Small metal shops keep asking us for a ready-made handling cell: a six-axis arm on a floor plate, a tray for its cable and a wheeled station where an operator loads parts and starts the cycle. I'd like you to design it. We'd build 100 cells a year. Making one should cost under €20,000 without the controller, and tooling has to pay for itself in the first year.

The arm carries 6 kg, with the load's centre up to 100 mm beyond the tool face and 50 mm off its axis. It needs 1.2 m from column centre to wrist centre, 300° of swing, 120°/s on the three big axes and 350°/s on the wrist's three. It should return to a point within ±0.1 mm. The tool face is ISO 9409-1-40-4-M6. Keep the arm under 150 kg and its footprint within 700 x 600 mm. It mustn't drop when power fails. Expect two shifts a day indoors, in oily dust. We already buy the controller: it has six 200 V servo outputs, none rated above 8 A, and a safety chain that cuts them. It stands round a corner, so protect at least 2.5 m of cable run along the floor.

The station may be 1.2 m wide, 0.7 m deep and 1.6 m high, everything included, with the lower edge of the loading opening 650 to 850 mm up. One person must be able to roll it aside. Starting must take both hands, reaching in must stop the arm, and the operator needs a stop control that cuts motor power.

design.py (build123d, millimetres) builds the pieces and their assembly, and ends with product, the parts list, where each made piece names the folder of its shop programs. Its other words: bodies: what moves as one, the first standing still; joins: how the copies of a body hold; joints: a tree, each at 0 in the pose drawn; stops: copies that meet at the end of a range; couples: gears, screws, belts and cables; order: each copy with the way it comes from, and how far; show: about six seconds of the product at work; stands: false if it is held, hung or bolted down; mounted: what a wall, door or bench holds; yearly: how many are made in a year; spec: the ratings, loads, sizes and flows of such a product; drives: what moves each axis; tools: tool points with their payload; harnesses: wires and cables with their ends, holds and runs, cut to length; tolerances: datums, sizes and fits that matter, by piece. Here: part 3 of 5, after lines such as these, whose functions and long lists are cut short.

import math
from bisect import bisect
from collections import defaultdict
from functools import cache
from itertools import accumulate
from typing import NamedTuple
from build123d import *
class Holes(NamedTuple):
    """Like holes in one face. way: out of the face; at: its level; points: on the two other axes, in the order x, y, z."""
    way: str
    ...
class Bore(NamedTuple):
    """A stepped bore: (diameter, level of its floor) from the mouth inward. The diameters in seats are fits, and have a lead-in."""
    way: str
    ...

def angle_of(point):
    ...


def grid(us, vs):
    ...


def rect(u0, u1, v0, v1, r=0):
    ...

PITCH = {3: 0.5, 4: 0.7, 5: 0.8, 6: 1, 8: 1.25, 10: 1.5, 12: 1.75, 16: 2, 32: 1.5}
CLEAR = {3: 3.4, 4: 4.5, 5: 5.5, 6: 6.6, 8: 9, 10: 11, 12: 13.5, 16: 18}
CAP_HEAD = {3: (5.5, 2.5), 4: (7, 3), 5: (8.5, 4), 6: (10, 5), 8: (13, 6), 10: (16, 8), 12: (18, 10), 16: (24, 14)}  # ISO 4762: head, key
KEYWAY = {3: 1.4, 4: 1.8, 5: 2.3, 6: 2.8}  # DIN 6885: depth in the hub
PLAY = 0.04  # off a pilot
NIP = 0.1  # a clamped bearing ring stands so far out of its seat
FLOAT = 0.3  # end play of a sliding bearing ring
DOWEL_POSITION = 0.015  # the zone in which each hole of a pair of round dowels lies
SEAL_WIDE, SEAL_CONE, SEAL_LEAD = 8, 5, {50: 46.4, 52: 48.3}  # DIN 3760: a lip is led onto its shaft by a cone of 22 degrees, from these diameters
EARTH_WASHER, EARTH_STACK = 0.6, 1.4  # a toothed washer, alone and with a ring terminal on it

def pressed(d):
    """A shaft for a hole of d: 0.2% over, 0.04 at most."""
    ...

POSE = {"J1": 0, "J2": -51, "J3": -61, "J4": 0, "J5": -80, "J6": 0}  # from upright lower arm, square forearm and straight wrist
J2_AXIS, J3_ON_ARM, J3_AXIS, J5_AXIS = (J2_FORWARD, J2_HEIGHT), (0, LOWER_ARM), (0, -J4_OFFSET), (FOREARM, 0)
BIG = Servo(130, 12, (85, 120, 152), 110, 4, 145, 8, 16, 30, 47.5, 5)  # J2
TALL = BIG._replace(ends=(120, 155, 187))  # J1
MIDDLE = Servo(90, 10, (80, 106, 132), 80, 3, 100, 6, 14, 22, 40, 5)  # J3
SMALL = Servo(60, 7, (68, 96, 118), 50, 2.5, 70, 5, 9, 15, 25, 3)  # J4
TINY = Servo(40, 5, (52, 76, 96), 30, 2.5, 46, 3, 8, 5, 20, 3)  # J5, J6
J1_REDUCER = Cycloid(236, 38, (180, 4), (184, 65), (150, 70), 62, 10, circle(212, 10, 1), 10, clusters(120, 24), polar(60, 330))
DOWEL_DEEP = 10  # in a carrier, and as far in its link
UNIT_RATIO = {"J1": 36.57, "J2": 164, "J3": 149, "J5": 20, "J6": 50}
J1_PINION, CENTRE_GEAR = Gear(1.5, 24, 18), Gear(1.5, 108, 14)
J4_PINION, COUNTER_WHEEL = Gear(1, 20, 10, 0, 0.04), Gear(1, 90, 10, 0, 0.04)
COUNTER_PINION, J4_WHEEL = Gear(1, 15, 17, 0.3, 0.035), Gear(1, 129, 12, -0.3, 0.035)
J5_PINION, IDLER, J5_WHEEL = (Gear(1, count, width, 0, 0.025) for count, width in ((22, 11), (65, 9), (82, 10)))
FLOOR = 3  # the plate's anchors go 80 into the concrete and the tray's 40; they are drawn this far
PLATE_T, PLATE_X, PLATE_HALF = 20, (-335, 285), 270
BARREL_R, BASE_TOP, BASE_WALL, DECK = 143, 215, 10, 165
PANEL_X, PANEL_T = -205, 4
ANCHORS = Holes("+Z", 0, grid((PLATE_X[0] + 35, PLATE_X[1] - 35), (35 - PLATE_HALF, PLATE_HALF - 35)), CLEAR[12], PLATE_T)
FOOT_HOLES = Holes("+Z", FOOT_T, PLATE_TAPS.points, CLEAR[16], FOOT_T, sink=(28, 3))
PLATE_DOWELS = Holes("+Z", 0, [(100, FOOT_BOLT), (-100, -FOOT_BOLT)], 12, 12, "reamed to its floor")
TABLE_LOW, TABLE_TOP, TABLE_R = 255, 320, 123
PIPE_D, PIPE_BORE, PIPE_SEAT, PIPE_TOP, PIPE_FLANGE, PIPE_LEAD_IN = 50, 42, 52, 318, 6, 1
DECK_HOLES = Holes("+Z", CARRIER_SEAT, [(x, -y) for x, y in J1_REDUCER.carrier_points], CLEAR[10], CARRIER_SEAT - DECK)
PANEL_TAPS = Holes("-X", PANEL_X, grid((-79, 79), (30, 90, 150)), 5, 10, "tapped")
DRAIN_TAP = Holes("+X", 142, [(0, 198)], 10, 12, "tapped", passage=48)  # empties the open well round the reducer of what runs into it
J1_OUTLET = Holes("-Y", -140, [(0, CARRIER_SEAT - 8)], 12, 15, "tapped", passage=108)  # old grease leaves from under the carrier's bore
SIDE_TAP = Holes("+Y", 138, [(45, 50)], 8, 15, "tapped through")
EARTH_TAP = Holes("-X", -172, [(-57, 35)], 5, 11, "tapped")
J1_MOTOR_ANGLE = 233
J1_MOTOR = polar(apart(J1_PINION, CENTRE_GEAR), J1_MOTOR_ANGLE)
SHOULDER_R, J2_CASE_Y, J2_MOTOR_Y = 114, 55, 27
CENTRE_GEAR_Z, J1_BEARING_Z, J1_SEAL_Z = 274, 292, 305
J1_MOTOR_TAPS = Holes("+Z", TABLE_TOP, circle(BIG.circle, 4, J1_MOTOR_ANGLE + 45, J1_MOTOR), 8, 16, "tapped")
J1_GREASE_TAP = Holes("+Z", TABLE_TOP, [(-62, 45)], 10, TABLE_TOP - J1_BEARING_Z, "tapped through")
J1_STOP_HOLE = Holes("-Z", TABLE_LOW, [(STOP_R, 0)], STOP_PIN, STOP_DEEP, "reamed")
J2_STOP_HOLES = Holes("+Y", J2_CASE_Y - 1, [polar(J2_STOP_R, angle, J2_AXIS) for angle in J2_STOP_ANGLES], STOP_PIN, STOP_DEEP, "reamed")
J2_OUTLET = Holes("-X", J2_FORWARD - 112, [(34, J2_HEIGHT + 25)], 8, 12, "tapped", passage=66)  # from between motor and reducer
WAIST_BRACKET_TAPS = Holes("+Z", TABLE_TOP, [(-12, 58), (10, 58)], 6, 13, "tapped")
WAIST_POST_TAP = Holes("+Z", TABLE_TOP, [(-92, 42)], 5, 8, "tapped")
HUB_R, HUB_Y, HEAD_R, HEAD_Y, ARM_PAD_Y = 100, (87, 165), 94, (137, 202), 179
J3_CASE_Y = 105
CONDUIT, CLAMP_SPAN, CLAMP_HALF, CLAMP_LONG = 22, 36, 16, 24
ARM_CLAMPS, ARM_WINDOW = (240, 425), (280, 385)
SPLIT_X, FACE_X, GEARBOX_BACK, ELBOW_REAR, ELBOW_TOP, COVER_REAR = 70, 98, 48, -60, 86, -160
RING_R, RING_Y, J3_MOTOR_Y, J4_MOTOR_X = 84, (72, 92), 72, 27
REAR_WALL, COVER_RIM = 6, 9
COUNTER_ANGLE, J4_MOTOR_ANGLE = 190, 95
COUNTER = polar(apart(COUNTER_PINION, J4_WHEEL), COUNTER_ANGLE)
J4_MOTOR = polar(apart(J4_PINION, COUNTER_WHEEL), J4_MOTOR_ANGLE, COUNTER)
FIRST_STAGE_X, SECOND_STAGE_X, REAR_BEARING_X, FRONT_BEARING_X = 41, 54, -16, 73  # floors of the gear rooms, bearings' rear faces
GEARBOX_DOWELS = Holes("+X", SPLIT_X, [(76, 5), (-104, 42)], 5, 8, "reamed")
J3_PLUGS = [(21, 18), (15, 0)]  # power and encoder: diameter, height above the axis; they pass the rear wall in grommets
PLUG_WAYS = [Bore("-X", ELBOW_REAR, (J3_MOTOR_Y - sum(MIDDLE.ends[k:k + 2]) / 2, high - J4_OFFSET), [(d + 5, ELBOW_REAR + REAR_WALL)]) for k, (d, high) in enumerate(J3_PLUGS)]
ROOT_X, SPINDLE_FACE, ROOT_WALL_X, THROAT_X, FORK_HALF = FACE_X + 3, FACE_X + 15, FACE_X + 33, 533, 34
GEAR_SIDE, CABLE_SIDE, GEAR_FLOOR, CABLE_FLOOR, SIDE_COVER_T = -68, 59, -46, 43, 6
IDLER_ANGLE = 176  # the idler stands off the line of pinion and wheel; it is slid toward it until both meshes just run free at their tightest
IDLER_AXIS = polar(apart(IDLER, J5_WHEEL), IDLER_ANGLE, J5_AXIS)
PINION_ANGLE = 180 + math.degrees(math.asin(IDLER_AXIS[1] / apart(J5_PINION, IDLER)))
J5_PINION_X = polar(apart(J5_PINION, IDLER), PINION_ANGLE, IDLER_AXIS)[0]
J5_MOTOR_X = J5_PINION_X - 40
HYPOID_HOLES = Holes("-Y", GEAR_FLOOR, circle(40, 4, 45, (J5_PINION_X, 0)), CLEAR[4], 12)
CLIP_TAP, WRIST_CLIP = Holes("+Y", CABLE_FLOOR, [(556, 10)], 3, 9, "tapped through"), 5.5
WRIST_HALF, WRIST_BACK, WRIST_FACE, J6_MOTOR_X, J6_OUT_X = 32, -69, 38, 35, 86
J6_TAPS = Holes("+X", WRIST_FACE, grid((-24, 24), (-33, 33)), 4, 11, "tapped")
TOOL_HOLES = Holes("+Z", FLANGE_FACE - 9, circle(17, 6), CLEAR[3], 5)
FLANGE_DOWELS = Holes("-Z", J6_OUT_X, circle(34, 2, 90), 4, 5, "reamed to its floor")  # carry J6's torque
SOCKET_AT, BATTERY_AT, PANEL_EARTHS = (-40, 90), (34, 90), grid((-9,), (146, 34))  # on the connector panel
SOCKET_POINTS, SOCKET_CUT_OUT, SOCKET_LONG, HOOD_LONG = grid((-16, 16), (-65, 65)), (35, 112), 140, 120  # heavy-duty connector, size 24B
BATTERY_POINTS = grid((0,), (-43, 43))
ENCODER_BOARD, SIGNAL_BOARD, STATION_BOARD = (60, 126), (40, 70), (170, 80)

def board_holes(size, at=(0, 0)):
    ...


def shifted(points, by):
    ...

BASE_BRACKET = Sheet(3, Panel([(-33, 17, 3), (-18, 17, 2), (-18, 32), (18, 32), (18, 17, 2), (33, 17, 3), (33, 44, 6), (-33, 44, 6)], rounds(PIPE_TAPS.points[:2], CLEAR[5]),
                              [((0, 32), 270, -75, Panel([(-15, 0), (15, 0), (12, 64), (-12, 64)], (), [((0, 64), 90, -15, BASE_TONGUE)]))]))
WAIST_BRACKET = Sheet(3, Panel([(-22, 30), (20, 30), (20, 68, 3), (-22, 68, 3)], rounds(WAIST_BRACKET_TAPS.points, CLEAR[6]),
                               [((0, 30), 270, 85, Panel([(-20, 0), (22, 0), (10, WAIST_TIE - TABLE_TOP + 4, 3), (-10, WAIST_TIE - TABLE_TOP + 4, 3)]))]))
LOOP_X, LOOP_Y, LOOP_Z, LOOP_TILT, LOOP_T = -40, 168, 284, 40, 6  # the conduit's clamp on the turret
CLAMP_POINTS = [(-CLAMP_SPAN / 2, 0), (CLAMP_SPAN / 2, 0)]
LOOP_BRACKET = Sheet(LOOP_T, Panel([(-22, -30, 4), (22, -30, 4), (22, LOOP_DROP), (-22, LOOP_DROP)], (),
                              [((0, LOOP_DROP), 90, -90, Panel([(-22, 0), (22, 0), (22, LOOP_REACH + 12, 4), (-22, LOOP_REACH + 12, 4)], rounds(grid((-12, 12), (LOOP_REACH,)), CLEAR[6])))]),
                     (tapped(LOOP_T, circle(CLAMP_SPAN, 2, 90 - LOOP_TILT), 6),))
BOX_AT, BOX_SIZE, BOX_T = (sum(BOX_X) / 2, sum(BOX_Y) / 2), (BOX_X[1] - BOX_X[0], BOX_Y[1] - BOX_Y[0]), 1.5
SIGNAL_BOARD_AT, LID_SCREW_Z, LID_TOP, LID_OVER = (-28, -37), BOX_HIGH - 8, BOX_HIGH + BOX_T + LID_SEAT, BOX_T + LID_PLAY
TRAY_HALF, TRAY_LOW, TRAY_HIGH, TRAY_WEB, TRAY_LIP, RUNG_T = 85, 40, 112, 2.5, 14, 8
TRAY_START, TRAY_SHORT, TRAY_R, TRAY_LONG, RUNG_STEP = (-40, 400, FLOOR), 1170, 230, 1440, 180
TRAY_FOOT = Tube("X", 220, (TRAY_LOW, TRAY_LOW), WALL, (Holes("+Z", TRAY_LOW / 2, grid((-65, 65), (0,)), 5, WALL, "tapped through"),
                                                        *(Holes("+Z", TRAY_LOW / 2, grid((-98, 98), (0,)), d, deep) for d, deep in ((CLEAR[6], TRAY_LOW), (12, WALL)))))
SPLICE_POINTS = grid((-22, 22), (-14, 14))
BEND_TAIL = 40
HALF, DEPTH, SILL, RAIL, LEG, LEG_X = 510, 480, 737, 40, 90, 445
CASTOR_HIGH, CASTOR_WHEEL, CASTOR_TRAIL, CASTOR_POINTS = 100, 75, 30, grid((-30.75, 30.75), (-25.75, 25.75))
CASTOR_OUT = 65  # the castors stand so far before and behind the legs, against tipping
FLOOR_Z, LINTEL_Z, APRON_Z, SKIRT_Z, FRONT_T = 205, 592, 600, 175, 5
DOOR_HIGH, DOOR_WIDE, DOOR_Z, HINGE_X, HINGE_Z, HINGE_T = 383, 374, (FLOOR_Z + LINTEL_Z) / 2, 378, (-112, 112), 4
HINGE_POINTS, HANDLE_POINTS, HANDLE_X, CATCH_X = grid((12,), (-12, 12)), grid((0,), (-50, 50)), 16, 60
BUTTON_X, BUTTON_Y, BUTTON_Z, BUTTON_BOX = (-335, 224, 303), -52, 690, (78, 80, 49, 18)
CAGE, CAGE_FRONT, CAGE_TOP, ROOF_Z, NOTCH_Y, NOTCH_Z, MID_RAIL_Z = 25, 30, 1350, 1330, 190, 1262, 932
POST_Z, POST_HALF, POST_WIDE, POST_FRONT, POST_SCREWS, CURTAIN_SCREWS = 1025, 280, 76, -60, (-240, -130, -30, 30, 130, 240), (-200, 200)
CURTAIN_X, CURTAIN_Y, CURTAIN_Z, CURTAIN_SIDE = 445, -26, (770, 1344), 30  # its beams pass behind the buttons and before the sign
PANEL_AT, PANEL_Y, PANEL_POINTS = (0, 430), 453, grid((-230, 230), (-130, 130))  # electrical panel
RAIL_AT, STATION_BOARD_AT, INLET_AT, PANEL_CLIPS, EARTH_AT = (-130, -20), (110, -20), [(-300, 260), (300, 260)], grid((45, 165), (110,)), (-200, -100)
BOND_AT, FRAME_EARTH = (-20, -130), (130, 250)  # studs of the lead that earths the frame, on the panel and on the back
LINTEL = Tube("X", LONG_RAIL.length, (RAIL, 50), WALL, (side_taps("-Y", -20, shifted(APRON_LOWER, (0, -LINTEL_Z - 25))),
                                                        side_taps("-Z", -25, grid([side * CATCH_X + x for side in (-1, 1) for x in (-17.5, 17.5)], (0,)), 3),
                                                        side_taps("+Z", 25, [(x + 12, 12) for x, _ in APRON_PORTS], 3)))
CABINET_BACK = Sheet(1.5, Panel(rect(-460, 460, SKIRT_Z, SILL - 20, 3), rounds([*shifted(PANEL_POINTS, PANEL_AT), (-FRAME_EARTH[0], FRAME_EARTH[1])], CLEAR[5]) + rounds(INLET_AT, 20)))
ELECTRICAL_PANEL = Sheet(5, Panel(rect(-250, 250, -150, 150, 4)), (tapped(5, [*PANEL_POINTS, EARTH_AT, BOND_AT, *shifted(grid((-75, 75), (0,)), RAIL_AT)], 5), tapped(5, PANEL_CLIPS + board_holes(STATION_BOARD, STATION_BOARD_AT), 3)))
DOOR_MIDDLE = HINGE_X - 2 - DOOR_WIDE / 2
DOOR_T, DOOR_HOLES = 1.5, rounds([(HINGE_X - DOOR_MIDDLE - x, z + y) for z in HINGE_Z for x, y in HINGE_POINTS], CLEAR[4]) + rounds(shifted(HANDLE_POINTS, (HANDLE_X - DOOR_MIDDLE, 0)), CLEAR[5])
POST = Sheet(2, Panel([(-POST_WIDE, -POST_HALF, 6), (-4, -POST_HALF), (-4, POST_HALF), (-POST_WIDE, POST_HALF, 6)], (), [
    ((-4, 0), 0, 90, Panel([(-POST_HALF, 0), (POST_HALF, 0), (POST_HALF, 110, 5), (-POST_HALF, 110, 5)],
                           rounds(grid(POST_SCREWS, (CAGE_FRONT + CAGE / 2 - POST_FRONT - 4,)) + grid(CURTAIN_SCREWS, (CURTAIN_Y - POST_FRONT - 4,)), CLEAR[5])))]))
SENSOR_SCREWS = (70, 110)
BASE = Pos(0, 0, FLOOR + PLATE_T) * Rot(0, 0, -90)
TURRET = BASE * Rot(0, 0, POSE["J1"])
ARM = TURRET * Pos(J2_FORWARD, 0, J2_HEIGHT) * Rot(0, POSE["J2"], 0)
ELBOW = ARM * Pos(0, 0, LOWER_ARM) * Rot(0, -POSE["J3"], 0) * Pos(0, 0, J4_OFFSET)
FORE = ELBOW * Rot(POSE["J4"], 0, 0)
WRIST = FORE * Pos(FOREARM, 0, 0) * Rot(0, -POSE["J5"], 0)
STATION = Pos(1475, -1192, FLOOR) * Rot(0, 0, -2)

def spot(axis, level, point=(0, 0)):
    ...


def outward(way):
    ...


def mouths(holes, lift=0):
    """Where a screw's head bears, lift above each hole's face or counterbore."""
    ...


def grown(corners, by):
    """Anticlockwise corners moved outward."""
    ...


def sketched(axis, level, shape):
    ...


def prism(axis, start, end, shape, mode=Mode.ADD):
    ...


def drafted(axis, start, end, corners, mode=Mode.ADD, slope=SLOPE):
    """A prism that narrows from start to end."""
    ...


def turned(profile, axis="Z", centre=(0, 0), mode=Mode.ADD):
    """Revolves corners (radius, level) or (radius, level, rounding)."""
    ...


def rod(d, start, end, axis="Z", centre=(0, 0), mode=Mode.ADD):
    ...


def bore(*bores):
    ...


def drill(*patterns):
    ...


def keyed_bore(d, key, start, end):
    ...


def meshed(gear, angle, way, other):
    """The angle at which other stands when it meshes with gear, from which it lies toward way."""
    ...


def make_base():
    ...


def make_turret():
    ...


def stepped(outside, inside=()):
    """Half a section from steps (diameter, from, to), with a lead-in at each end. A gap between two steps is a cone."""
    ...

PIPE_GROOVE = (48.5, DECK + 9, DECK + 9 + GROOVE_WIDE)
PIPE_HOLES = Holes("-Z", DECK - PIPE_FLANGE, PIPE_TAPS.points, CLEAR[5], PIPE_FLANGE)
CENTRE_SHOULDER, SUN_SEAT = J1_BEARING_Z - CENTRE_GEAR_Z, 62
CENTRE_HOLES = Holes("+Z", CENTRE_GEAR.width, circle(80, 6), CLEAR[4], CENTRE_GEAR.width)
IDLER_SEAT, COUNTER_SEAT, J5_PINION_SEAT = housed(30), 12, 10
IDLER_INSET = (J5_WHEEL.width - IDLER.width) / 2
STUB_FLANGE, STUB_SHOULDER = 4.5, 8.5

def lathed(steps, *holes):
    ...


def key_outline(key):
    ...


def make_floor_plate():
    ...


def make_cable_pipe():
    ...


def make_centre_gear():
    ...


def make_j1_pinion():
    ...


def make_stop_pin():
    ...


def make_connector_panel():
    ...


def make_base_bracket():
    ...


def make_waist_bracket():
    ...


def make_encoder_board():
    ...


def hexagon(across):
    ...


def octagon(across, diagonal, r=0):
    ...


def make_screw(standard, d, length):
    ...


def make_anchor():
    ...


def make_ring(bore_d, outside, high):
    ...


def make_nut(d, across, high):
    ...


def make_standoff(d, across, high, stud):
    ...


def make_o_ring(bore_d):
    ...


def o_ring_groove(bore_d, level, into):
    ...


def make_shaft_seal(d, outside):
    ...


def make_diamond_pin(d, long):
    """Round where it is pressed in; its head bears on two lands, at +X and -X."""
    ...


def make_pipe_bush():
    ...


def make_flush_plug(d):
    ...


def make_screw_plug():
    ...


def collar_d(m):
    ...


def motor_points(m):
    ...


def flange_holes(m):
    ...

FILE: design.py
def sockets(m):
    """Mouth and way out of the power and encoder connections."""
    brake, cap = -(m.ends[0] + m.ends[1]) / 2, -(m.ends[1] + m.ends[2]) / 2
    return {BIG.frame: [((83, 16, brake), (0, 1, 0)), ((64, 14, cap), (0, 1, 0))], MIDDLE.frame: [((50, high, z), (1, 0, 0)) for (_, high), z in zip(J3_PLUGS, (brake, cap))],
            SMALL.frame: [((0, y, -m.ends[2]), (0, 0, -1)) for y in (-9, 9)], TINY.frame: [((21.5, 0, -J6_MOTOR_X), (1, 0, 0))]}[m.frame]


def make_stator(m):
    with BuildPart() as stator:
        prism("Z", -m.flange, 0, rect(-m.frame / 2, m.frame / 2, -m.frame / 2, m.frame / 2))
        rod(m.circle + 2.5 * m.screw, -m.flange, 0, mode=Mode.INTERSECT)
        prism("Z", -m.ends[0], -m.flange, octagon(m.frame, m.circle - CAP_HEAD[m.screw][0] - 1.5, 2))
        rod(m.pilot - PLAY / 2, 0, m.pilot_high)
        rod(m.frame * 0.55 + 1, -m.ends[0], -m.flange - 2, mode=Mode.SUBTRACT)
        rod(collar_d(m) + 0.06, -m.ends[0], m.pilot_high, mode=Mode.SUBTRACT)
        drill(flange_holes(m))
        if m is TINY:
            rod(10, 19, sockets(m)[0][0][0], "X", (0, -J6_MOTOR_X))
        else:
            o_ring_groove(m.pilot + 3, 0, -1)
    return stator.part


def make_rotor(m):
    with BuildPart() as rotor:
        d = pressed(m.shaft) if m is SMALL else m.shaft
        turned(stepped([(m.shaft, -m.ends[1] - 6, 2 - m.ends[0]), (m.frame * 0.55, 2 - m.ends[0], -m.flange - 2.1), (collar_d(m), -m.flange - 2.1, m.collar), (d, m.collar, m.tip)]))
        prism("X", 0, m.shaft / 2 + KEYWAY[m.key] - 0.2, key_outline((0, (m.collar + m.tip) / 2, m.key, m.tip - m.collar - 2)))
        if m.frame > 60:
            rod(5, m.tip - 17, m.tip, mode=Mode.SUBTRACT)
    return rotor.part


def receptacle(m, k):
    """Sealed round sockets: M23 or M17 for power, M12 for the encoder."""
    (x, y, z), _ = sockets(m)[k]
    if m.frame == BIG.frame:
        d = (26, 15)[k]
        rod(d + 2, 40, x + d / 2 + 1, "X", (0, z))
        rod(d, 0, y, "Y", (x, z))
    else:
        rod(J3_PLUGS[k][0], 25, x, "X", (y, z))


def make_brake(m):
    with BuildPart() as brake:
        prism("Z", -m.ends[1], -m.ends[0], octagon(m.frame - 1, m.circle - CAP_HEAD[m.screw][0] - 2.5, 2))
        rod(m.shaft + 0.06, -m.ends[1], -m.ends[0], mode=Mode.SUBTRACT)
        if m.frame > 60:
            receptacle(m, 0)
    return brake.part


def make_encoder(m):
    with BuildPart() as cap:
        drafted("Z", -m.ends[1], -m.ends[2], octagon(m.frame * 0.76, m.frame * 0.8, m.frame / 10), slope=0.08)
        chamfer(cap.edges().group_by(Axis.Z)[0], m.frame / 25)
        rod(m.shaft + 0.06, -m.ends[1] - 6.1, -m.ends[1], mode=Mode.SUBTRACT)
        if m.frame > 60:
            receptacle(m, 1)
    return cap.part


def case_holes(r):
    return Holes("+Z", r.flange, r.case_points, CLEAR[r.case_screw], r.flange, sink=(17, 10.5) if r is J1_REDUCER else ())


def carrier_taps(r):
    return Holes("+Z", r.carrier[1], r.carrier_points, r.carrier_screw, 23, "tapped")


def carrier_dowel(r):
    return Holes("+Z", r.carrier[1], [r.dowel], r.carrier_screw, DOWEL_DEEP, "reamed")


def make_reducer_case(r):
    with BuildPart() as case:
        turned(stepped([(r.spigot[0] - PLAY / 2, -r.spigot[1], 0), (r.outside, 0, r.flange), (r.nose[0], r.flange, r.nose[1])], [(r.bore, -r.spigot[1], 4), (r.carrier[0] + 0.06, 4, r.nose[1])]))
        drill(case_holes(r))
        o_ring_groove(r.spigot[0] + 6, 0, 1)
    return case.part


def make_reducer_carrier(r):
    with BuildPart() as carrier:
        turned(stepped([(r.carrier[0] - PLAY, 4.1, r.carrier[1])], [(r.bore, 4.1, r.carrier[1])]))
        drill(carrier_taps(r), carrier_dowel(r))
        o_ring_groove(r.bore + 13, r.carrier[1], -1)
    return carrier.part


INPUT_LONG = 38
SUN_TAPS = Holes("+Z", CENTRE_GEAR_Z, CENTRE_HOLES.points, 4, 11, "tapped through")
HYPOID_TAPS = [Holes("-Y", -FORK_HALF, shifted(HYPOID_HOLES.points, (-J5_PINION_X, 0)), 4, 10, "tapped"), Holes("-X", J5_MOTOR_X - J5_PINION_X, motor_points(TINY), 3, 7, "tapped")]
J6_MOTOR_TAPS, J6_OUT_TAPS = Holes("-Z", J6_MOTOR_X, motor_points(TINY), 3, 7, "tapped"), Holes("+Z", J6_OUT_X, TOOL_HOLES.points, 3, 8, "tapped")
J6_HOLES = Holes("+Z", WRIST_FACE + 11, J6_TAPS.points, CLEAR[4], 11)
J5_GEAR_Y = GEAR_FLOOR - STUB_SHOULDER + IDLER_INSET  # the wheel's inner face


def make_input_gear(outside, m, length=INPUT_LONG):
    with BuildPart() as gear:
        turned(stepped([(outside, 0, length)], [(CLEAR[5], 0, length)]))
        keyed_bore(m.shaft, m.key, 0, m.tip - m.collar + 0.5)
    return gear.part


def make_hollow_sun():
    with BuildPart() as sun:
        turned(stepped([(J1_REDUCER.bore - 0.08, 215, CENTRE_GEAR_Z - 11), (90, CENTRE_GEAR_Z - 11, CENTRE_GEAR_Z)], [(PIPE_D + 3, 215, CENTRE_GEAR_Z - 4), (SUN_SEAT, CENTRE_GEAR_Z - 4, CENTRE_GEAR_Z)]))
        drill(SUN_TAPS)
    return sun.part


def make_hypoid_case():
    with BuildPart() as case:
        back = HYPOID_TAPS[1].at
        prism("X", back, 18, rect(-FORK_HALF, 22, -22, 22, 2))
        rod(24 - PLAY, -FORK_HALF, -FORK_HALF - 6, "Y")
        bore(Bore("-X", back, (0, 0), [(TINY.pilot, back + 3), (14.06, 0)]), Bore("-Y", -FORK_HALF - 6, (0, 0), [(14.1, 12.1)]))
        drill(*HYPOID_TAPS)
    return case.part


def make_hypoid_output():
    with BuildPart() as shaft:
        turned(stepped([(14, -12, -J5_GEAR_Y - 0.5), (pressed(J5_PINION_SEAT), -J5_GEAR_Y - 0.5, -J5_GEAR_Y + 10.5)]))
        prism("X", 0, 6.2, key_outline((0, 5 - J5_GEAR_Y, 3, 9)))
    return shaft.part


def make_wave_case():
    with BuildPart() as case:
        turned(stepped([(58 - PLAY, J6_MOTOR_X, WRIST_FACE + 1), (62, WRIST_FACE + 1, J6_HOLES.at + 1), (66, J6_HOLES.at + 1, J6_OUT_X - 4)]))
        prism("Z", WRIST_FACE, J6_HOLES.at, rect(-WRIST_HALF, WRIST_HALF, -42, 42, 4))
        bore(Bore("-Z", J6_MOTOR_X, (0, 0), [(TINY.pilot, J6_MOTOR_X + 3), (24.06, 64), (44.06, J6_OUT_X)]))
        drill(J6_MOTOR_TAPS, J6_HOLES)
    return case.part


def make_wave_output():
    return lathed(([(44 - PLAY / 2, 64.1, J6_OUT_X)],), J6_OUT_TAPS, FLANGE_DOWELS._replace(way="+Z", depth=FLANGE_DOWELS.depth + 1))


def make_clamp_half():
    with BuildPart() as half:
        prism("Z", 0, CLAMP_HALF, rect(-25, 25, -CLAMP_LONG / 2, CLAMP_LONG / 2, 3))
        rod(CONDUIT, -20, 20, "Y", (0, CLAMP_HALF), Mode.SUBTRACT)
        drill(Holes("-Z", 0, CLAMP_POINTS, CLEAR[6], CLAMP_HALF))
    return half.part


def make_gland(thread, way):
    with BuildPart() as gland:
        prism("Z", 0, 5, hexagon(thread + 5))
        turned([(0, -10), (thread / 2, -10), (thread / 2, 8), (thread / 2 + 2, 8), (thread / 2 + 2, 22, 4), (0, 22)])
        rod(way, -10, 22, mode=Mode.SUBTRACT)
    return gland.part


def make_grommet(t, hole, way):
    with BuildPart() as grommet:
        r = hole / 2
        turned([(way / 2, -2, 0.5), (r, -2), (r + 1, 0), (r, 0), (r, t), (r + 3, t), (r + 3, t + 2, 1), (way / 2, t + 2, 1)])
    return grommet.part


def make_base_socket():
    with BuildPart() as socket:
        prism("Z", -4, 0, rect(-21.5, 21.5, -SOCKET_LONG / 2, SOCKET_LONG / 2, 4))
        prism("Z", -28, -4, rect(-21, 21, 0.5 - HOOD_LONG / 2, HOOD_LONG / 2 - 0.5, 5))
        prism("Z", 0, 12, rect(*(side * (size - 1) / 2 for size in SOCKET_CUT_OUT for side in (-1, 1)), 2))
        drill(Holes("+Z", 0, SOCKET_POINTS, CLEAR[4], 4))
    return socket.part


def make_hood():
    with BuildPart() as hood:
        loft([sketched("Z", -28, rect(-21.5, 21.5, -HOOD_LONG / 2, HOOD_LONG / 2, 5)), sketched("Z", -100, rect(-20, 20, -42, 42, 8))])
        rod(34, -120, -100)
    return hood.part


def make_battery_box():
    with BuildPart() as case:
        prism("Z", -3, 0, rect(-10, 10, -50, 50, 4))
        prism("Z", -68, 0, rect(-37, 37, -37, 37, 12))
        prism("Z", -76, -68, rect(-38, 38, -38, 38, 13))
        drill(Holes("+Z", 0, BATTERY_POINTS, CLEAR[4], 3))
    return case.part


def make_tool_socket():
    with BuildPart() as socket:
        prism("Z", 0, 5, hexagon(20))
        turned([(0, -10), (8, -10), (8, 9), (9, 9), (9, 22, 1), (5, 22), (5, 14), (0, 14)])
    return socket.part


def clip_eye(d):
    return d / 2 + 6.8, d / 2 + 1.3


def make_wire_clip(d):
    y, r = clip_eye(d)
    with BuildPart() as clip:
        prism("X", -4, 4, [(-4, 0), (y + r, 0, r), (y + r, 2 * r, r), (y - r, 2 * r, r), (y - r, 2), (-4, 2)])
        rod(d, -4, 4, "X", (y, r), Mode.SUBTRACT)
        rod(CLEAR[3], 0, 2, mode=Mode.SUBTRACT)
    return clip.part


def tray_rail(side):
    web = TRAY_HALF - TRAY_WEB
    return [(side * x, z) for x, z in ((web - 10, TRAY_LOW), (TRAY_HALF, TRAY_LOW), (TRAY_HALF, TRAY_HIGH - TRAY_WEB), (web + TRAY_LIP, TRAY_HIGH - TRAY_WEB), (web + TRAY_LIP, TRAY_HIGH),
                                       (web, TRAY_HIGH), (web, TRAY_LOW + TRAY_WEB), (web - 10, TRAY_LOW + TRAY_WEB))]


def rung(place):
    add(place * Pos(1 - TRAY_HALF, -30, TRAY_LOW) * Solid.make_box(2 * TRAY_HALF - 2, 60, RUNG_T))


def splice_holes(place):
    add([place * Solid.make_cylinder(CLEAR[6] / 2, 2 * TRAY_HALF, Plane((-TRAY_HALF, y, (TRAY_LOW + TRAY_HIGH) / 2 + z), z_dir=(1, 0, 0))) for y, z in SPLICE_POINTS], mode=Mode.SUBTRACT)


def make_tray(length):
    with BuildPart() as tray:
        for side in (-1, 1):
            prism("Y", 0, length, tray_rail(side))
        for y in range(RUNG_STEP // 2, length, RUNG_STEP):
            rung(Pos(0, y))
            drill(Holes("-Z", TRAY_LOW, shifted(TRAY_FOOT.holes[0].points, (0, y)), CLEAR[6], RUNG_T))
        for y in (0, length):
            splice_holes(Pos(0, y))
    return tray.part


BEND_END = Pos(TRAY_R + BEND_TAIL, TRAY_R + BEND_TAIL) * Rot(0, 0, -90)


def make_tray_bend():
    with BuildPart() as bend:
        for side in (-1, 1):
            prism("Y", 0, BEND_TAIL, tray_rail(side))
            revolve(sketched("Y", BEND_TAIL, tray_rail(side)), Axis((TRAY_R, BEND_TAIL, 0), (0, 0, -1)), 90)
            extrude(BEND_END * sketched("Y", 0, tray_rail(side)), BEND_TAIL, dir=(-1, 0, 0))
        for angle in (15, 45, 75):
            rung(Pos(TRAY_R, BEND_TAIL) * Rot(0, 0, -angle) * Pos(-TRAY_R, 0))
        for end in (Location(), BEND_END):
            splice_holes(end)
    return bend.part


def make_mesh(columns, rows, notch=(0, 0)):
    """Welded mesh 25 x 25 x 3; its wires are square and lie in one plane"""
    wide, high, (x, y) = 25 * columns + 3, 25 * rows + 3, (25 * notch[0], 25 * (rows - notch[1]) + 3)
    rim = [(0, 0), (wide, 0), (wide, high), (x, high), *([(x, y), (0, y)] if x else [])]
    cells = [Wire.make_polygon([c[:2] for c in rect(25 * i + 3, 25 * i + 25, 25 * j + 3, 25 * j + 25)]) for i in range(columns) for j in range(rows) if i >= notch[0] or j < rows - notch[1]]
    with BuildPart() as mesh:
        extrude(Face(Wire.make_polygon(rim), cells), 3, dir=(0, 0, 1), clean=False)
    return mesh.part


def make_castor_top():
    with BuildPart() as top:
        prism("Z", CASTOR_HIGH - 2.5, CASTOR_HIGH, rect(-38.5, 38.5, -33.5, 33.5, 6))
        turned([(0, CASTOR_HIGH - 14), (15, CASTOR_HIGH - 14), (15, CASTOR_HIGH - 11.55), (6, CASTOR_HIGH - 11.55), (6, CASTOR_HIGH - 9), (25, CASTOR_HIGH - 9), (25, CASTOR_HIGH - 2), (0, CASTOR_HIGH - 2)])
        drill(Holes("+Z", CASTOR_HIGH, CASTOR_POINTS, CLEAR[6], 2.5))
    return top.part


def make_castor_fork():
    with BuildPart() as fork:
        axle = (-CASTOR_TRAIL, CASTOR_WHEEL / 2)
        prism("Y", -18.5, 18.5, [(24, CASTOR_HIGH - 9), (-26, CASTOR_HIGH - 9), (-45, 27, 10), (-22, 27, 10), (24, 80, 6)])
        prism("X", -50, 30, rect(-16, 16, 0, CASTOR_HIGH - 11.5), Mode.SUBTRACT)
        prism("Y", -13, 13, [(-23, 90), (-26, 90), (-31, 80), (-52, 76), (-76, 68), (-75, 65.5), (-51.5, 73.5), (-29, 78)])  # brake pedal
        rod(12.1, CASTOR_HIGH - 12, CASTOR_HIGH, mode=Mode.SUBTRACT)
        rod(8, -19, 19, "Y", axle)
        for side in (-1, 1):
            prism("Y", 18.5 * side, 24 * side, shifted(hexagon(13), axle))
    return fork.part


def make_castor_wheel():
    with BuildPart() as wheel:
        half = [(4.05, 15.8), (9, 15.8), (10, 7), (26, 7), (27, 12.5), (CASTOR_WHEEL / 2, 12.5, 6)]
        turned([(c[0], -c[1], *c[2:]) for c in half] + half[::-1], "Y", (-CASTOR_TRAIL, CASTOR_WHEEL / 2))
    return wheel.part


def make_hinge_leaf(side):
    with BuildPart() as leaf:
        prism("Y", 0, HINGE_T, [(4 * side, -20), (20 * side, -20, 2), (20 * side, 20, 2), (4 * side, 20)])
        for start, end in ((-20, -8), (8, 20)) if side > 0 else ((-7.95, 7.95),):
            rod(7.6, start, end)
            prism("Z", start, end, rect(0, 4 * side, 0, 3))
        rod(4 if side > 0 else 4.1, -19, 19, mode=Mode.ADD if side > 0 else Mode.SUBTRACT)
        for x, z in HINGE_POINTS:
            turned([(0, 0), (4.48, 0), (2.25, 2.23), (2.25, HINGE_T), (0, HINGE_T)], "Y", (side * x, z), Mode.SUBTRACT)
    return leaf.part


def make_handle():
    with BuildPart() as handle:
        prism("X", -10, 10, [(-61, 0), (-40, 0), (-34, 26, 5), (34, 26, 5), (40, 0), (61, 0), (61, 8), (42, 34, 10), (-42, 34, 10), (-61, 8)])
        drill(Holes("+Z", 34, HANDLE_POINTS, CLEAR[5], 34, sink=(10, 26)))
    return handle.part


def make_catch():
    with BuildPart() as catch:
        prism("Z", -3, 0, rect(-23, 23, 13, 27, 3))
        prism("X", -12, 12, [(DOOR_T - FRONT_T, -16), (27, -16), (27, -1), (13, -1), (13, -7), (DOOR_T - FRONT_T, -7)])
        drill(Holes("+Z", 0, grid((-17.5, 17.5), (RAIL / 2,)), CLEAR[3], 3))
    return catch.part


BUTTON_BOX_TAPS, BUTTON_LID_SCREWS = Holes("-Z", 0, grid((-26, 26), (0,)), 4, 10.5, "tapped"), grid((-31, 31), (-32, 32))
BUTTON_PLAN, BUTTON_TOP = rect(-BUTTON_BOX[0] / 2, BUTTON_BOX[0] / 2, -BUTTON_BOX[1] / 2, BUTTON_BOX[1] / 2, 5), BUTTON_BOX[2] + BUTTON_BOX[3]


def make_button_box():
    with BuildPart() as case:
        prism("Z", 0, BUTTON_BOX[2], grown(BUTTON_PLAN, -0.5))
        prism("Z", 3, BUTTON_BOX[2], grown(BUTTON_PLAN, -3), Mode.SUBTRACT)
        for point in BUTTON_BOX_TAPS.points:
            rod(10, 3, 15, "Z", point)
        drill(BUTTON_BOX_TAPS, Holes("+X", BUTTON_BOX[0] / 2, [(0, 32)], 16, 4))
    return case.part


def make_button_lid():
    with BuildPart() as lid:
        prism("Z", BUTTON_BOX[2], BUTTON_TOP, BUTTON_PLAN)
        chamfer(lid.edges().group_by(Axis.Z)[-1], 2)
        prism("Z", BUTTON_BOX[2], BUTTON_TOP - 5, grown(BUTTON_PLAN, -3), Mode.SUBTRACT)
        drill(Holes("+Z", BUTTON_TOP, [(0, 0)], 22.3, 5))
        for x, y in BUTTON_LID_SCREWS:  # its captive screws stand in open corners
            floor = BUTTON_TOP - 3.5
            prism("Z", floor, BUTTON_TOP, rect(*(v + math.copysign(7, v) + side * 13 for v in (x, y) for side in (-1, 1)), 6), Mode.SUBTRACT)
            turned([(0, floor), (3.5, floor), (3.5, floor + 2.5, 1.2), (0, floor + 2.5)], "Z", (x, y))
            prism("Z", floor + 1.5, BUTTON_TOP, rect(x - 4, x + 4, y - 0.5, y + 0.5), Mode.SUBTRACT)
    return lid.part


def make_button_body():
    with BuildPart() as body:
        turned([(0, -42), (11, -42), (11, 0), (13.5, 0), (13.5, 18, 1), (0, 18)])
    return body.part


def make_button_guard():
    """A start button's light shows through its four windows."""
    with BuildPart() as guard:
        turned([(11.5, 18), (13.5, 18), (13.5, 36, 1), (11.5, 36)])
        for axis in "XY":
            prism(axis, -14, 14, rect(-5, 5, 22, 32, 3), Mode.SUBTRACT)
    return guard.part


def make_button_head(d):
    with BuildPart() as head:
        turned([(0, 18), (10, 18), (10, 22), (d / 2, 22), (d / 2, 36, d / 6), (0, 36)])
    return head.part


CURTAIN_TAPS = Holes("+X", CURTAIN_SIDE / 2, [(0, POST_Z + z) for z in CURTAIN_SCREWS], 5, 11, "tapped")
SENSOR_TAPS = Holes("+X", 0, grid((16,), SENSOR_SCREWS), 4, 10, "tapped")


def make_block(plan, start, end, *holes):
    with BuildPart() as block:
        prism("Z", start, end, plan)
        drill(*holes)
    return block.part


def make_sensor_bezel():
    with BuildPart() as bezel:
        prism("Z", 0, 2, rect(-8, 8, -10, 10, 1))
        turned([(0, 0), (5, 0), (6, 2), (0, 2)], mode=Mode.SUBTRACT)
    return bezel.part


def make_beacon_foot():
    return lathed(([(16, -11, 0), (39, 0, 16)],))


def make_beacon_lens():
    with BuildPart() as lens:
        turned([(0, 16), (18.5, 16), (16.5, 54, 4), (0, 54)])
    return lens.part


def make_din_rail():
    with BuildPart() as rail:
        half = [(13.5, 0), (13.5, 6.5), (17.5, 6.5), (17.5, 7.5), (12.5, 7.5), (12.5, 1)]  # EN 60715, 35 x 7.5
        prism("X", -85, 85, half + [(-y, z) for y, z in half[::-1]])
        drill(Holes("+Z", 1, grid((-75, 75), (0,)), CLEAR[5], 1))
    return rail.part


def make_module(wide, deep):
    with BuildPart() as module:
        half = [(17.5, 7.5), (17.5, 6.5), (17, 6.5), (17, 3), (45, 3), (45, deep - 20), (23, deep - 20), (23, deep)]
        prism("X", -wide / 2, wide / 2, half + [(-y, z) for y, z in half[::-1]])
    return module.part


# ================================================================ places
def facing(origin, x, z):
    return Plane(origin, x, z).location


def along(way, level, centre=(0, 0), angle=0):
    """A piece's Z along way, at that level; its X lies on the first of the other two axes, turned by angle."""
    return facing(spot(way, level, centre), spot(way, 0, (1, 0)), outward(way)) * Rot(0, 0, angle)


def on(frame, holes, lift=0):
    return [frame * place for place in mouths(holes, lift)]


def over(frame, points, level, way="+Z"):
    return [frame * along(way, level, point) for point in points]


FLIP = Rot(180, 0, 0)
J1_CASE, J1_CARRIER = (frame * along("-Z", TABLE_LOW) for frame in (TURRET, BASE))
J2_CASE, J2_CARRIER = TURRET * along("+Y", J2_CASE_Y, J2_AXIS), ARM * along("+Y", J2_CASE_Y)
J3_CASE, J3_CARRIER = ELBOW * along("+Y", J3_CASE_Y, J3_AXIS), ARM * along("+Y", J3_CASE_Y, J3_ON_ARM)
J4_LINE, J6_LINE = FORE * along("+X", 0), WRIST * along("+X", 0)
TOOL = J6_LINE * Rot(0, 0, POSE["J6"])
# The gearbox cover stands on a round dowel and a diamond pin, whose lands face across the line between them
GEARBOX_PIN_TURN = angle_of([b - a for a, b in zip(*GEARBOX_DOWELS.points)]) + 90
GEARBOX_PINS = [ELBOW * along("+X", SPLIT_X - GEARBOX_DOWELS.depth, point, GEARBOX_PIN_TURN) for point in GEARBOX_DOWELS.points]
MOTORS = {"J1": (TALL, "turret", TURRET * along("-Z", TABLE_TOP, J1_MOTOR, 90 - J1_MOTOR_ANGLE)), "J2": (BIG, "turret", TURRET * along("+Y", J2_MOTOR_Y, J2_AXIS, 90)),
          "J3": (MIDDLE, "elbow", ELBOW * along("+Y", J3_MOTOR_Y, J3_AXIS, 180)), "J4": (SMALL, "elbow", ELBOW * along("+X", J4_MOTOR_X, J4_MOTOR)),
          "J5": (TINY, "forearm", FORE * along("+X", J5_MOTOR_X)), "J6": (TINY, "wrist", WRIST * along("+X", J6_MOTOR_X))}
COUNTER_TURN, IDLER_TURN = meshed(J4_WHEEL, POSE["J4"], COUNTER_ANGLE, COUNTER_PINION), meshed(J5_WHEEL, POSE["J5"], IDLER_ANGLE, IDLER)
SHAFTS = {**{j: place for j, (_, _, place) in MOTORS.items()},
          "J1": TURRET * along("-Z", TABLE_TOP, J1_MOTOR, -meshed(CENTRE_GEAR, 0, J1_MOTOR_ANGLE, J1_PINION)),
          "J4": ELBOW * along("+X", J4_MOTOR_X, J4_MOTOR, meshed(COUNTER_WHEEL, COUNTER_TURN, J4_MOTOR_ANGLE, J4_PINION))}
ON_SHAFT = {j: SHAFTS[j] * Pos(0, 0, m.collar) for j, (m, _, _) in MOTORS.items()}
COUNTER_LINE = ELBOW * along("+X", 0, COUNTER, COUNTER_TURN)
HYPOID, HYPOID_LINE = FORE * Pos(J5_PINION_X, 0), FORE * along("-Y", 0, (J5_PINION_X, 0), meshed(IDLER, IDLER_TURN, PINION_ANGLE, J5_PINION))
IDLER_AT, J5_WHEEL_AT = FORE * along("-Y", J5_GEAR_Y - IDLER_INSET, IDLER_AXIS, IDLER_TURN), WRIST * along("+Y", J5_GEAR_Y - J5_WHEEL.width)
ADAPTER_AT, WRIST_CLIP_AT = J3_CASE * Pos(0, 0, -J3_CASE_Y), FORE * along("+Y", CABLE_FLOOR, CLIP_TAP.points[0], 180)
BASE_PANEL, BOX = BASE * along("+X", PANEL_X - PANEL_T), ELBOW * Pos(*BOX_AT, ELBOW_TOP)
LOOP_AT = TURRET * facing((LOOP_X, LOOP_Y - CLAMP_HALF - LOOP_BRACKET.t, LOOP_Z), (-1, 0, 0), (0, 1, 0))
CLAMPS = [LOOP_AT * Pos(0, 0, LOOP_BRACKET.t) * Rot(0, 0, 90 - LOOP_TILT), *(ARM * along("+Y", ARM_PAD_Y, (0, z)) for z in ARM_CLAMPS)]
CLAMP_CAPS = [place * Pos(0, 0, 2 * CLAMP_HALF) * FLIP for place in CLAMPS]
TRAY_BEND = Pos(*TRAY_START) * Pos(0, TRAY_SHORT)
SPLICES = [end * Rot(0, 0, turn) * along("+X", TRAY_HALF, (0, (TRAY_LOW + TRAY_HIGH) / 2)) for end in (TRAY_BEND, TRAY_BEND * BEND_END) for turn in (0, 180)]
TRAY_FEET = [start * Pos(0, RUNG_STEP * (k + 0.5), TRAY_LOW / 2) for start, rungs in ((Pos(*TRAY_START), (0, 5)), (TRAY_BEND * BEND_END, (0, 6))) for k in rungs]


def station(x, y, z, turn=0):
    return STATION * Pos(x, y, z) * Rot(0, 0, turn)


def front(y, x=0, z=0):
    return STATION * along("-Y", y, (x, z))


def rearward(y, x=0, z=0, side=-1):
    return STATION * along("+Y", y, (x, z), 90 - 90 * side)


SIDES = (-1, 1)
LEGS = grid((-LEG_X, LEG_X), (LEG / 2, DEPTH - LEG / 2))
CASTORS = [(x, y + math.copysign(CASTOR_OUT, y - DEPTH / 2)) for x, y in LEGS]

SWIVELS = [station(x, y, 0, turn) for (x, y), turn in zip(CASTORS, (215, -90, 65, -90))]
DOORS = [rearward(-FRONT_T, side * DOOR_MIDDLE, DOOR_Z, side) for side in SIDES]
HINGES = [[station(side * HINGE_X, -FRONT_T - HINGE_T, DOOR_Z + z) * Rot(0, 90 - 90 * side, 0) for z in HINGE_Z] for side in SIDES]
HANDLES = [*(front(-FRONT_T, side * HANDLE_X, DOOR_Z) for side in SIDES), STATION * along("-X", -HALF - POST.t, (CAGE_FRONT + CAGE / 2, POST_Z + 80))]
BUTTON_BOXES = [station(x, BUTTON_Y, BUTTON_Z, turn) for x, turn in zip(BUTTON_X, (0, 180, 0))]
CURTAINS = [station(side * CURTAIN_X, CURTAIN_Y, 0, 90 - 90 * side) for side in SIDES]
CURTAIN_PLAN, CURTAIN_END = rect(-CURTAIN_SIDE / 2, CURTAIN_SIDE / 2, -CURTAIN_SIDE / 2, CURTAIN_SIDE / 2, 4), 26
BACKPLATE = front(PANEL_Y, *PANEL_AT)
MODULES = {name: BACKPLATE * Pos(RAIL_AT[0] + x, RAIL_AT[1]) for name, x in (("Breaker", -46), ("Power supply", 0), ("Safety relay", 42))}
STATION_CLIPS = [place * Rot(0, 0, 90) for place in over(station(0, RAIL / 2, LINTEL_Z), LINTEL.holes[2].points, 50) + over(BACKPLATE, PANEL_CLIPS, 0)]
EARTH_SEATS = [*((BACKPLATE * Pos(*point), ELECTRICAL_PANEL.t) for point in (EARTH_AT, BOND_AT)), (front(DEPTH, *FRAME_EARTH), CABINET_BACK.t),
               *((BASE_PANEL * Pos(*point, PANEL_T), PANEL_T) for point in PANEL_EARTHS)]  # with the thickness behind each
BOARDS = {"Encoder": BASE_PANEL * Pos(*BATTERY_AT, PANEL_T + 10), "Signal": BOX * Pos(*SIGNAL_BOARD_AT, 12) * Rot(0, 0, 90), "Station": BACKPLATE * Pos(*STATION_BOARD_AT, 10)}

# ================================================================ parts list
PIECES, COPIES, BODIES = {}, defaultdict(list), defaultdict(list)
CAST, PLATE_ALU, STEEL, SHEET, GEAR_STEEL = "aluminium A356", "aluminium 6061-T6", "mild steel S235", "steel DC01", "case-hardening steel 16MnCr5"
YELLOW, GUARD, BLUE, NAVY, GREY, DARK, PALE = (f"#{colour} paint" for colour in ("f5b000", "ffbe00", "0a4f8f", "0c2a48", "8c8a84", "45453f", "ddd5c8"))


def made(material, finish):
    return {"material": material, "finish": finish}


def bought(name, material, finish, grams=None, threads=()):
    return {"bought": name, "material": material, "finish": finish, **({"grams": grams} if grams else {}), **({"threads": list(threads)} if threads else {})}


def thread(male, d, start, end, pitch=None):
    return {"male": male, "d": d, "pitch": pitch or PITCH[d], "from": [0, 0, start], "to": [0, 0, end]}


def taps(*patterns):
    return [{"male": False, "d": h.d, "pitch": PITCH[h.d], "from": list(spot(h.way, h.at, p)), "to": list(spot(h.way, h.at, p) - outward(h.way) * h.depth)} for h in patterns for p in h.points]


def dowel_pair(h):
    """Two holes for round dowels, reamed in one set-up and measured."""
    return {"features": [{"at": list(spot(h.way, h.at, p) - outward(h.way) * h.depth / 2), "d": h.d, "position": DOWEL_POSITION} for p in h.points]}


def fit(name, body, entry, piece, *places):
    """Copies of a piece, entered in the parts list and in their body."""
    PIECES[name] = entry if "bought" in entry else {"folder": name.lower().replace(" ", "_"), **entry}
    for k in range(len(places)):
        COPIES[name].append(f"{name}-{len(COPIES[name]) + 1}")
        BODIES[body.format(k + 1)].append(COPIES[name][-1])
    return [place * piece for place in places]


# The arm's screws go in with thread locker, and those whose holes open into grease with thread sealant; neither is drawn
def screws(name, body, size, places, finish="blackened steel"):
    standard, sizes = size.split(" M")
    return fit(name, body, {"bought": size, "finish": finish}, make_screw(standard, *map(int, sizes.split("x"))), *places)


# Gearbox cover, rear cover and gear cover are bedded in liquid gasket instead; it and the grease are left out
def o_ring(name, body, bore_d, place, level):
    return fit(name, body, {"bought": f"ORING {bore_d}x2", "material": "rubber NBR"}, make_o_ring(bore_d), place * Pos(0, 0, level))


# bore, outside, width, name, grams, places
BEARINGS = {"Centre bearing": (60, 78, 10, "thin section ball bearing 6812, 60 x 78 x 10", 104, [TURRET * Pos(0, 0, J1_BEARING_Z)]),
            "J4 front bearing": (45, 68, 12, "angular contact ball bearing 7909, 45 x 68 x 12", 130, [J4_LINE * Pos(0, 0, FRONT_BEARING_X)]),
            "J4 rear bearing": (40, 62, 12, "sealed angular contact ball bearing 7908, 40 x 62 x 12", 110, [J4_LINE * Pos(0, 0, REAR_BEARING_X)]),
            "Counter bearing": (10, 22, 6, "ball bearing 6900, 10 x 22 x 6", 10, [COUNTER_LINE * Pos(0, 0, x) for x in (FIRST_STAGE_X - 6, SPLIT_X + FLOAT)]),
            "Idler bearing": (10, 30, 9, "ball bearing 6200, 10 x 30 x 9", 32, [IDLER_AT]),
            "J5 bearing": (30, 55, 10, "sealed crossed roller bearing 30 x 55 x 10, 8.36 kN", 120, [FORE * along("+Y", GEAR_FLOOR - NIP, J5_AXIS)]),
            "Trunnion bearing": (20, 32, 7, "sealed ball bearing 6804, 20 x 32 x 7", 18, [FORE * along("-Y", CABLE_FLOOR, J5_AXIS)])}


def race(name, body):
    bearing, _, ring = name.rpartition(" ")
    d, outside, wide, sold_as, grams, places = BEARINGS[bearing]
    middle = d + 0.32 * (outside - d)
    piece = make_ring(d, middle, wide) if ring == "inner" else make_ring(middle + 0.06, outside, wide)
    return fit(name, body, bought(sold_as, "bearing steel", "ground steel", round(grams * (0.35 if ring == "inner" else 0.65))), piece, *places)


# N m rated and peak, watts, amps, grams
RATING = {TALL: (6, 18, 1800, 8, 10200), BIG: (4.8, 14.4, 1500, 7, 8200), MIDDLE: (2.4, 7.2, 750, 4, 3700), SMALL: (0.65, 1.95, 200, 1.5, 1400), TINY: (0.32, 0.96, 100, 0.9, 620)}
MOTOR_PARTS = {"stator": (make_stator, "steel", "black paint", 0.58), "rotor": (make_rotor, "steel", "bright steel", 0.2), "brake": (make_brake, "steel", "black paint", 0.18),
               "encoder": (make_encoder, "PBT-GF30", "#e01b3c plastic", 0.04)}


def motor(name):
    j, part = name.split()
    (m, body, place), (make, material, finish, share) = MOTORS[j], MOTOR_PARTS[part]
    torque, _, watts, _, grams = RATING[m]
    entry = bought(f"AC servo motor 200 V {watts} W, {torque} N m, {m.frame} frame, with 24 V spring brake and absolute encoder", material, finish, round(grams * share),
                   [thread(False, 5, m.tip, m.tip - 17)] * (part == "rotor" and m.frame > 60))
    return fit(name, *((name, entry, make(m), SHAFTS[j]) if part == "rotor" else (body, entry, make(m), place)))


REDUCERS = {"J1": "hollow cycloidal reducer, 490 N m", "J2": "cycloidal reducer, 780 N m", "J3": "cycloidal reducer, 410 N m", "J5": "hypoid right-angle gearbox, 6 N m", "J6": "strain wave reducer, sealed unit 14, 7 N m"}


def reducer(j, grams, *holes, finish="blackened steel"):
    return bought(f"{REDUCERS[j]}, {UNIT_RATIO[j]} to 1, with its output bearings", "alloy steel", finish, grams, taps(*holes))


def stop_pin():
    return {**made("steel C45", "blackened steel"), "folder": "stop_pin"}, make_stop_pin()


def dowel(d, long):
    return {"bought": f"ISO2338 {d}x{long}"}, make_ring(0, d + 0.01, long)


# Beside a reducer's pilot the dowels are diamond pins, whose lands face round the axis: they clock, and leave the centring to the pilot
def diamond_pin(d, long):
    return bought(f"diamond dowel pin {d} x {long}, hardened and ground, shank m6, head {d - PLAY / 2:g}", "bearing steel", "ground steel"), make_diamond_pin(d, long)


def carrier_pin(r, place):
    return *diamond_pin(r.carrier_screw, 2 * DOWEL_DEEP), place * along("+Z", carrier_dowel(r).at - DOWEL_DEEP, r.dowel, angle_of(r.dowel) + 90)


def flush_plugs(frame, ports, sunk=0):
    return bought(f"socket plug M{ports.d}, coated with thread sealant", "steel", "blackened steel", threads=[thread(True, ports.d, 0, -0.75 * ports.d)]), make_flush_plug(ports.d), *on(frame, ports, -sunk)


def gland(size, way, finish="black plastic"):
    return bought(f"cable gland M{size} x 1.5 for {way} mm", "PA6", finish, size, [thread(True, size, 0, -10, 1.5)]), make_gland(size, way)


def panel_nut(size):
    return bought(f"panel nut M{size} x 1.5", "brass", "nickel", 4, [thread(False, size, 0, 3, 1.5)]), make_nut(size, size + 4, 3)


def spacer(long):
    return bought(f"spacer sleeve 12 x 5.3 x {long}", "aluminium", "aluminium"), make_ring(5.3, 12, long)


def grommet(t, hole=20, way=14):
    return bought(f"rubber grommet {way}, hole {hole}, panel {t}", "rubber", "black rubber"), make_grommet(t, hole, way)


def plug_grommet(k):
    (hole, level), = PLUG_WAYS[k].steps
    return *grommet(REAR_WALL, hole, J3_PLUGS[k][0]), ELBOW * along("-X", level, PLUG_WAYS[k].centre)


def toothed_washer():
    return bought("toothed lock washer DIN 6798 A5.3", "spring steel", "zinc steel"), make_ring(5.3, 10, EARTH_WASHER)


def p_clip(d):
    return bought(f"nylon P-clip {d}", "PA6", "white plastic"), make_wire_clip(d)


def tie_post():
    return bought("hexagon standoff M5 x 45, male and female", "brass", "nickel", 19, [thread(True, 5, 0, -6)]), make_standoff(5, 8, 45, 6)


def board_post():
    return bought("hexagon standoff M3 x 10, male and female", "brass", "nickel", 2, [thread(True, 3, 0, -4), thread(False, 3, 10, 3)]), make_standoff(3, 5.5, 10, 4)


PLUG = bought("screw plug M10 with sealing ring", "steel", "blackened steel", 9, [thread(True, 10, 0, -9)])
# The connector's modules take, in turn: motor J1, motor J2, motors J3 and J4, motors J5 and J6, the brakes, and encoders with tool signals.
CONNECTOR = "heavy-duty socket with its latching hood, size 24B, six modules: two of 4 x 40 A, two of 8 x 16 A, one of 12 x 10 A, one of 25 x 4 A"  # drawn without its two levers
CLAMP = bought(f"conduit clamp of two halves, {CONDUIT} mm", "PP", "black plastic")
BOARD = made("FR4", "green")
CASTOR, HINGE, HANDLE = "swivel castor with brake, 75 x 25, plate 77 x 67, 60 kg", bought("butt hinge 40 x 40, die-cast", "zinc", "zinc steel"), bought("bridge handle 122", "PA6-GF30", "black plastic")
PUSH_BOX, CURTAIN = "push button station 24 V, 22 mm, with lit start button or latching stop button, contact blocks and gland", "safety light curtain 24 V 5 W, 520 mm, with M8 socket"
BEACON, SENSOR, MESH = "LED beacon 24 V 2 W with M8 socket", "photoelectric area sensor 24 V 1 W, PNP, with M8 socket", "welded wire mesh 25 x 25 x 3"

if __name__ == "__main__":
    assembly = Compound(children=[
        *fit("Floor plate", "frame", made(STEEL, "zinc steel"), make_floor_plate(), BASE),  # Floor plate
        *fit("Anchor", "frame", bought("sleeve anchor M12", "steel", "zinc steel", 40, [thread(True, 12, 41, 10)]), make_anchor(), *on(BASE, ANCHORS, -PLATE_T - FLOOR)),  # Anchor
        *fit("Anchor washer", "frame", {"bought": "ISO7089 M12"}, make_ring(13, 24, 2.5), *on(BASE, ANCHORS)),  # Anchor washer
        *fit("Anchor nut", "frame", {"bought": "ISO4032 M12"}, make_nut(12, 18, 10.8), *on(BASE, ANCHORS, 2.5)),  # Anchor nut
        *fit("Base", "frame", made("cast iron", YELLOW), make_base(), BASE),  # Base
        *screws("Base bolt", "frame", "ISO4762 M16x35", on(BASE, FOOT_HOLES)),  # Base bolt
        *fit("Base dowel", "frame", *dowel(PLATE_DOWELS.d, 2 * PLATE_DOWELS.depth), *on(BASE, PLATE_DOWELS, -PLATE_DOWELS.depth)),  # Base dowel
        *fit("Drain plug", "frame", *flush_plugs(BASE, DRAIN_TAP)),  # Drain plug
        *fit("J1 outlet plug", "frame", *flush_plugs(BASE, J1_OUTLET, 1.5)),  # J1 outlet plug
        *fit("Side plug", "frame", *flush_plugs(BASE, SIDE_TAP, 4.5)),  # Side plug
        *fit("Base earth washer", "frame", *toothed_washer(), *on(BASE, EARTH_TAP)),  # Base earth washer
        *screws("Base earth screw", "frame", "ISO4762 M5x10", on(BASE, EARTH_TAP, EARTH_STACK), "zinc steel"),  # Base earth screw
        *fit("Cable pipe", "frame", made("steel C45", "blackened steel"), make_cable_pipe(), BASE),  # Cable pipe
        *fit("Pipe bush", "frame", bought(f"push-in edge bush for a bore of {PIPE_BORE}", "PA6", "black plastic"), make_pipe_bush(), BASE * along("-Z", PIPE_HOLES.at), BASE * along("+Z", PIPE_TOP)),  # Pipe bush
        *fit("Base bracket", "frame", made(STEEL, "zinc steel"), make_base_bracket(), BASE * Pos(0, 0, PIPE_HOLES.at - BASE_BRACKET.t)),  # Base bracket
        *o_ring("Pipe O-ring", "frame", PIPE_GROOVE[0], BASE, sum(PIPE_GROOVE[1:]) / 2),  # Pipe O-ring
        *screws("Pipe screw", "frame", "ISO4762 M5x16", on(BASE, PIPE_HOLES, BASE_BRACKET.t)[:2] + on(BASE, PIPE_HOLES)[2:]),  # Pipe screw
        *fit("Connector panel", "frame", made(STEEL, YELLOW), make_connector_panel(), BASE_PANEL),  # Connector panel
        *screws("Panel screw", "frame", "ISO7380 M5x10", on(BASE, PANEL_TAPS, PANEL_T)),  # Panel screw
        *fit("Base socket", "frame", bought(CONNECTOR, "aluminium", "grey paint", 370), make_base_socket(), BASE_PANEL * Pos(*SOCKET_AT)),  # Base socket
        *screws("Socket screw", "frame", "ISO4762 M4x8", over(BASE_PANEL, shifted(SOCKET_POINTS, SOCKET_AT), -4, "-Z")),  # Socket screw
        *fit("Base plug", "frame", bought(CONNECTOR, "aluminium", "dark grey paint", 470), make_hood(), BASE_PANEL * Pos(*SOCKET_AT)),  # Base plug
        *fit("Battery box", "frame", bought("battery box with lid and leads, four D cells, 6 V", "ABS", "black plastic", 660), make_battery_box(), BASE_PANEL * Pos(*BATTERY_AT)),  # Battery box
        *screws("Battery screw", "frame", "ISO4762 M4x8", over(BASE_PANEL, shifted(BATTERY_POINTS, BATTERY_AT), -3, "-Z")),  # Battery screw
        *fit("Encoder board", "frame", BOARD, make_encoder_board(), BOARDS["Encoder"]),  # Encoder board
        *fit("Encoder board post", "frame", *board_post(), *over(BOARDS["Encoder"], board_holes(ENCODER_BOARD), -10)),  # Encoder board post
        *screws("Encoder board screw", "frame", "ISO4762 M3x6", over(BOARDS["Encoder"], board_holes(ENCODER_BOARD), 1.6)),  # Encoder board screw
        *fit("J1 carrier", "frame", reducer("J1", 7500, carrier_taps(J1_REDUCER)), make_reducer_carrier(J1_REDUCER), J1_CARRIER),  # J1 carrier
        *fit("J1 dowel", "frame", *carrier_pin(J1_REDUCER, J1_CARRIER)),  # J1 dowel
        *o_ring("J1 carrier O-ring", "frame", J1_REDUCER.bore + 13, J1_CARRIER, J1_REDUCER.carrier[1] - 0.8),  # J1 carrier O-ring
        *screws("J1 carrier screw", "frame", "ISO4762 M10x40", over(BASE, DECK_HOLES.points, DECK, "-Z")),  # J1 carrier screw
        *fit("J1 case", "turret", reducer("J1", 8800), make_reducer_case(J1_REDUCER), J1_CASE),  # J1 case
        *o_ring("J1 case O-ring", "turret", J1_REDUCER.spigot[0] + 6, J1_CASE, 0.8),  # J1 case O-ring
        *screws("J1 case screw", "turret", "ISO4762 M10x45", on(J1_CASE, case_holes(J1_REDUCER))),  # J1 case screw
        *fit("J1 input", "J1 centre gear", reducer("J1", 620, SUN_TAPS, finish="bright steel"), make_hollow_sun(), TURRET),  # J1 input
        *fit("Centre gear", "J1 centre gear", made(GEAR_STEEL, "ground steel"), make_centre_gear(), TURRET * Pos(0, 0, CENTRE_GEAR_Z)),  # Centre gear
        *screws("Centre gear screw", "J1 centre gear", "ISO7380 M4x25", on(TURRET * Pos(0, 0, CENTRE_GEAR_Z), CENTRE_HOLES)),  # Centre gear screw
        *race("Centre bearing inner", "J1 centre gear"),  # Centre bearing inner
        *race("Centre bearing outer", "turret"),  # Centre bearing outer
        *fit("Pipe seal", "turret", bought("rotary shaft seal 50 x 72 x 8, type A, nbr", "rubber NBR", "black rubber", 35), make_shaft_seal(PIPE_D, 72), TURRET * along("-Z", J1_SEAL_Z + SEAL_WIDE)),  # Pipe seal
        *fit("Turret", "turret", made(CAST, YELLOW), make_turret(), TURRET),  # Turret
        *fit("J1 stop", "turret", *stop_pin(), *on(TURRET, J1_STOP_HOLE)),  # J1 stop
        *fit("J2 stop", "turret", *stop_pin(), *on(TURRET, J2_STOP_HOLES)),  # J2 stop
        *fit("J1 grease plug", "turret", PLUG, make_screw_plug(), *on(TURRET, J1_GREASE_TAP)),  # J1 grease plug
        *fit("J2 outlet plug", "turret", *flush_plugs(TURRET, J2_OUTLET, 3)),  # J2 outlet plug
        *motor("J1 stator"),  # J1 stator
        *motor("J1 rotor"),  # J1 rotor
        *motor("J1 brake"),  # J1 brake
        *motor("J1 encoder"),  # J1 encoder
        *o_ring("J1 motor O-ring", "turret", BIG.pilot + 3, MOTORS["J1"][2], -0.8),  # J1 motor O-ring
        *screws("J1 motor screw", "turret", "ISO4762 M8x25", on(TURRET, J1_MOTOR_TAPS, BIG.flange)),  # J1 motor screw
        *fit("J1 pinion", "J1 rotor", made(GEAR_STEEL, "ground steel"), make_j1_pinion(), ON_SHAFT["J1"]),  # J1 pinion
        *fit("J1 pinion washer", "J1 rotor", bought("shaft end washer 5.3 x 22 x 2", "steel", "zinc steel"), make_ring(5.3, 22, 2), ON_SHAFT["J1"] * Pos(0, 0, J1_PINION.width)),  # J1 pinion washer
        *screws("J1 pinion screw", "J1 rotor", "ISO7380 M5x16", [ON_SHAFT["J1"] * Pos(0, 0, J1_PINION.width + 2)]),  # J1 pinion screw
        *fit("Waist bracket", "turret", made(STEEL, "zinc steel"), make_waist_bracket(), TURRET * Pos(0, 0, TABLE_TOP)),  # Waist bracket
        *screws("Waist bracket screw", "turret", "ISO4762 M6x12", on(TURRET, WAIST_BRACKET_TAPS, WAIST_BRACKET.t)),  # Waist bracket screw
        *fit("Waist post", "turret", *tie_post(), *on(TURRET, WAIST_POST_TAP)),  # Waist post
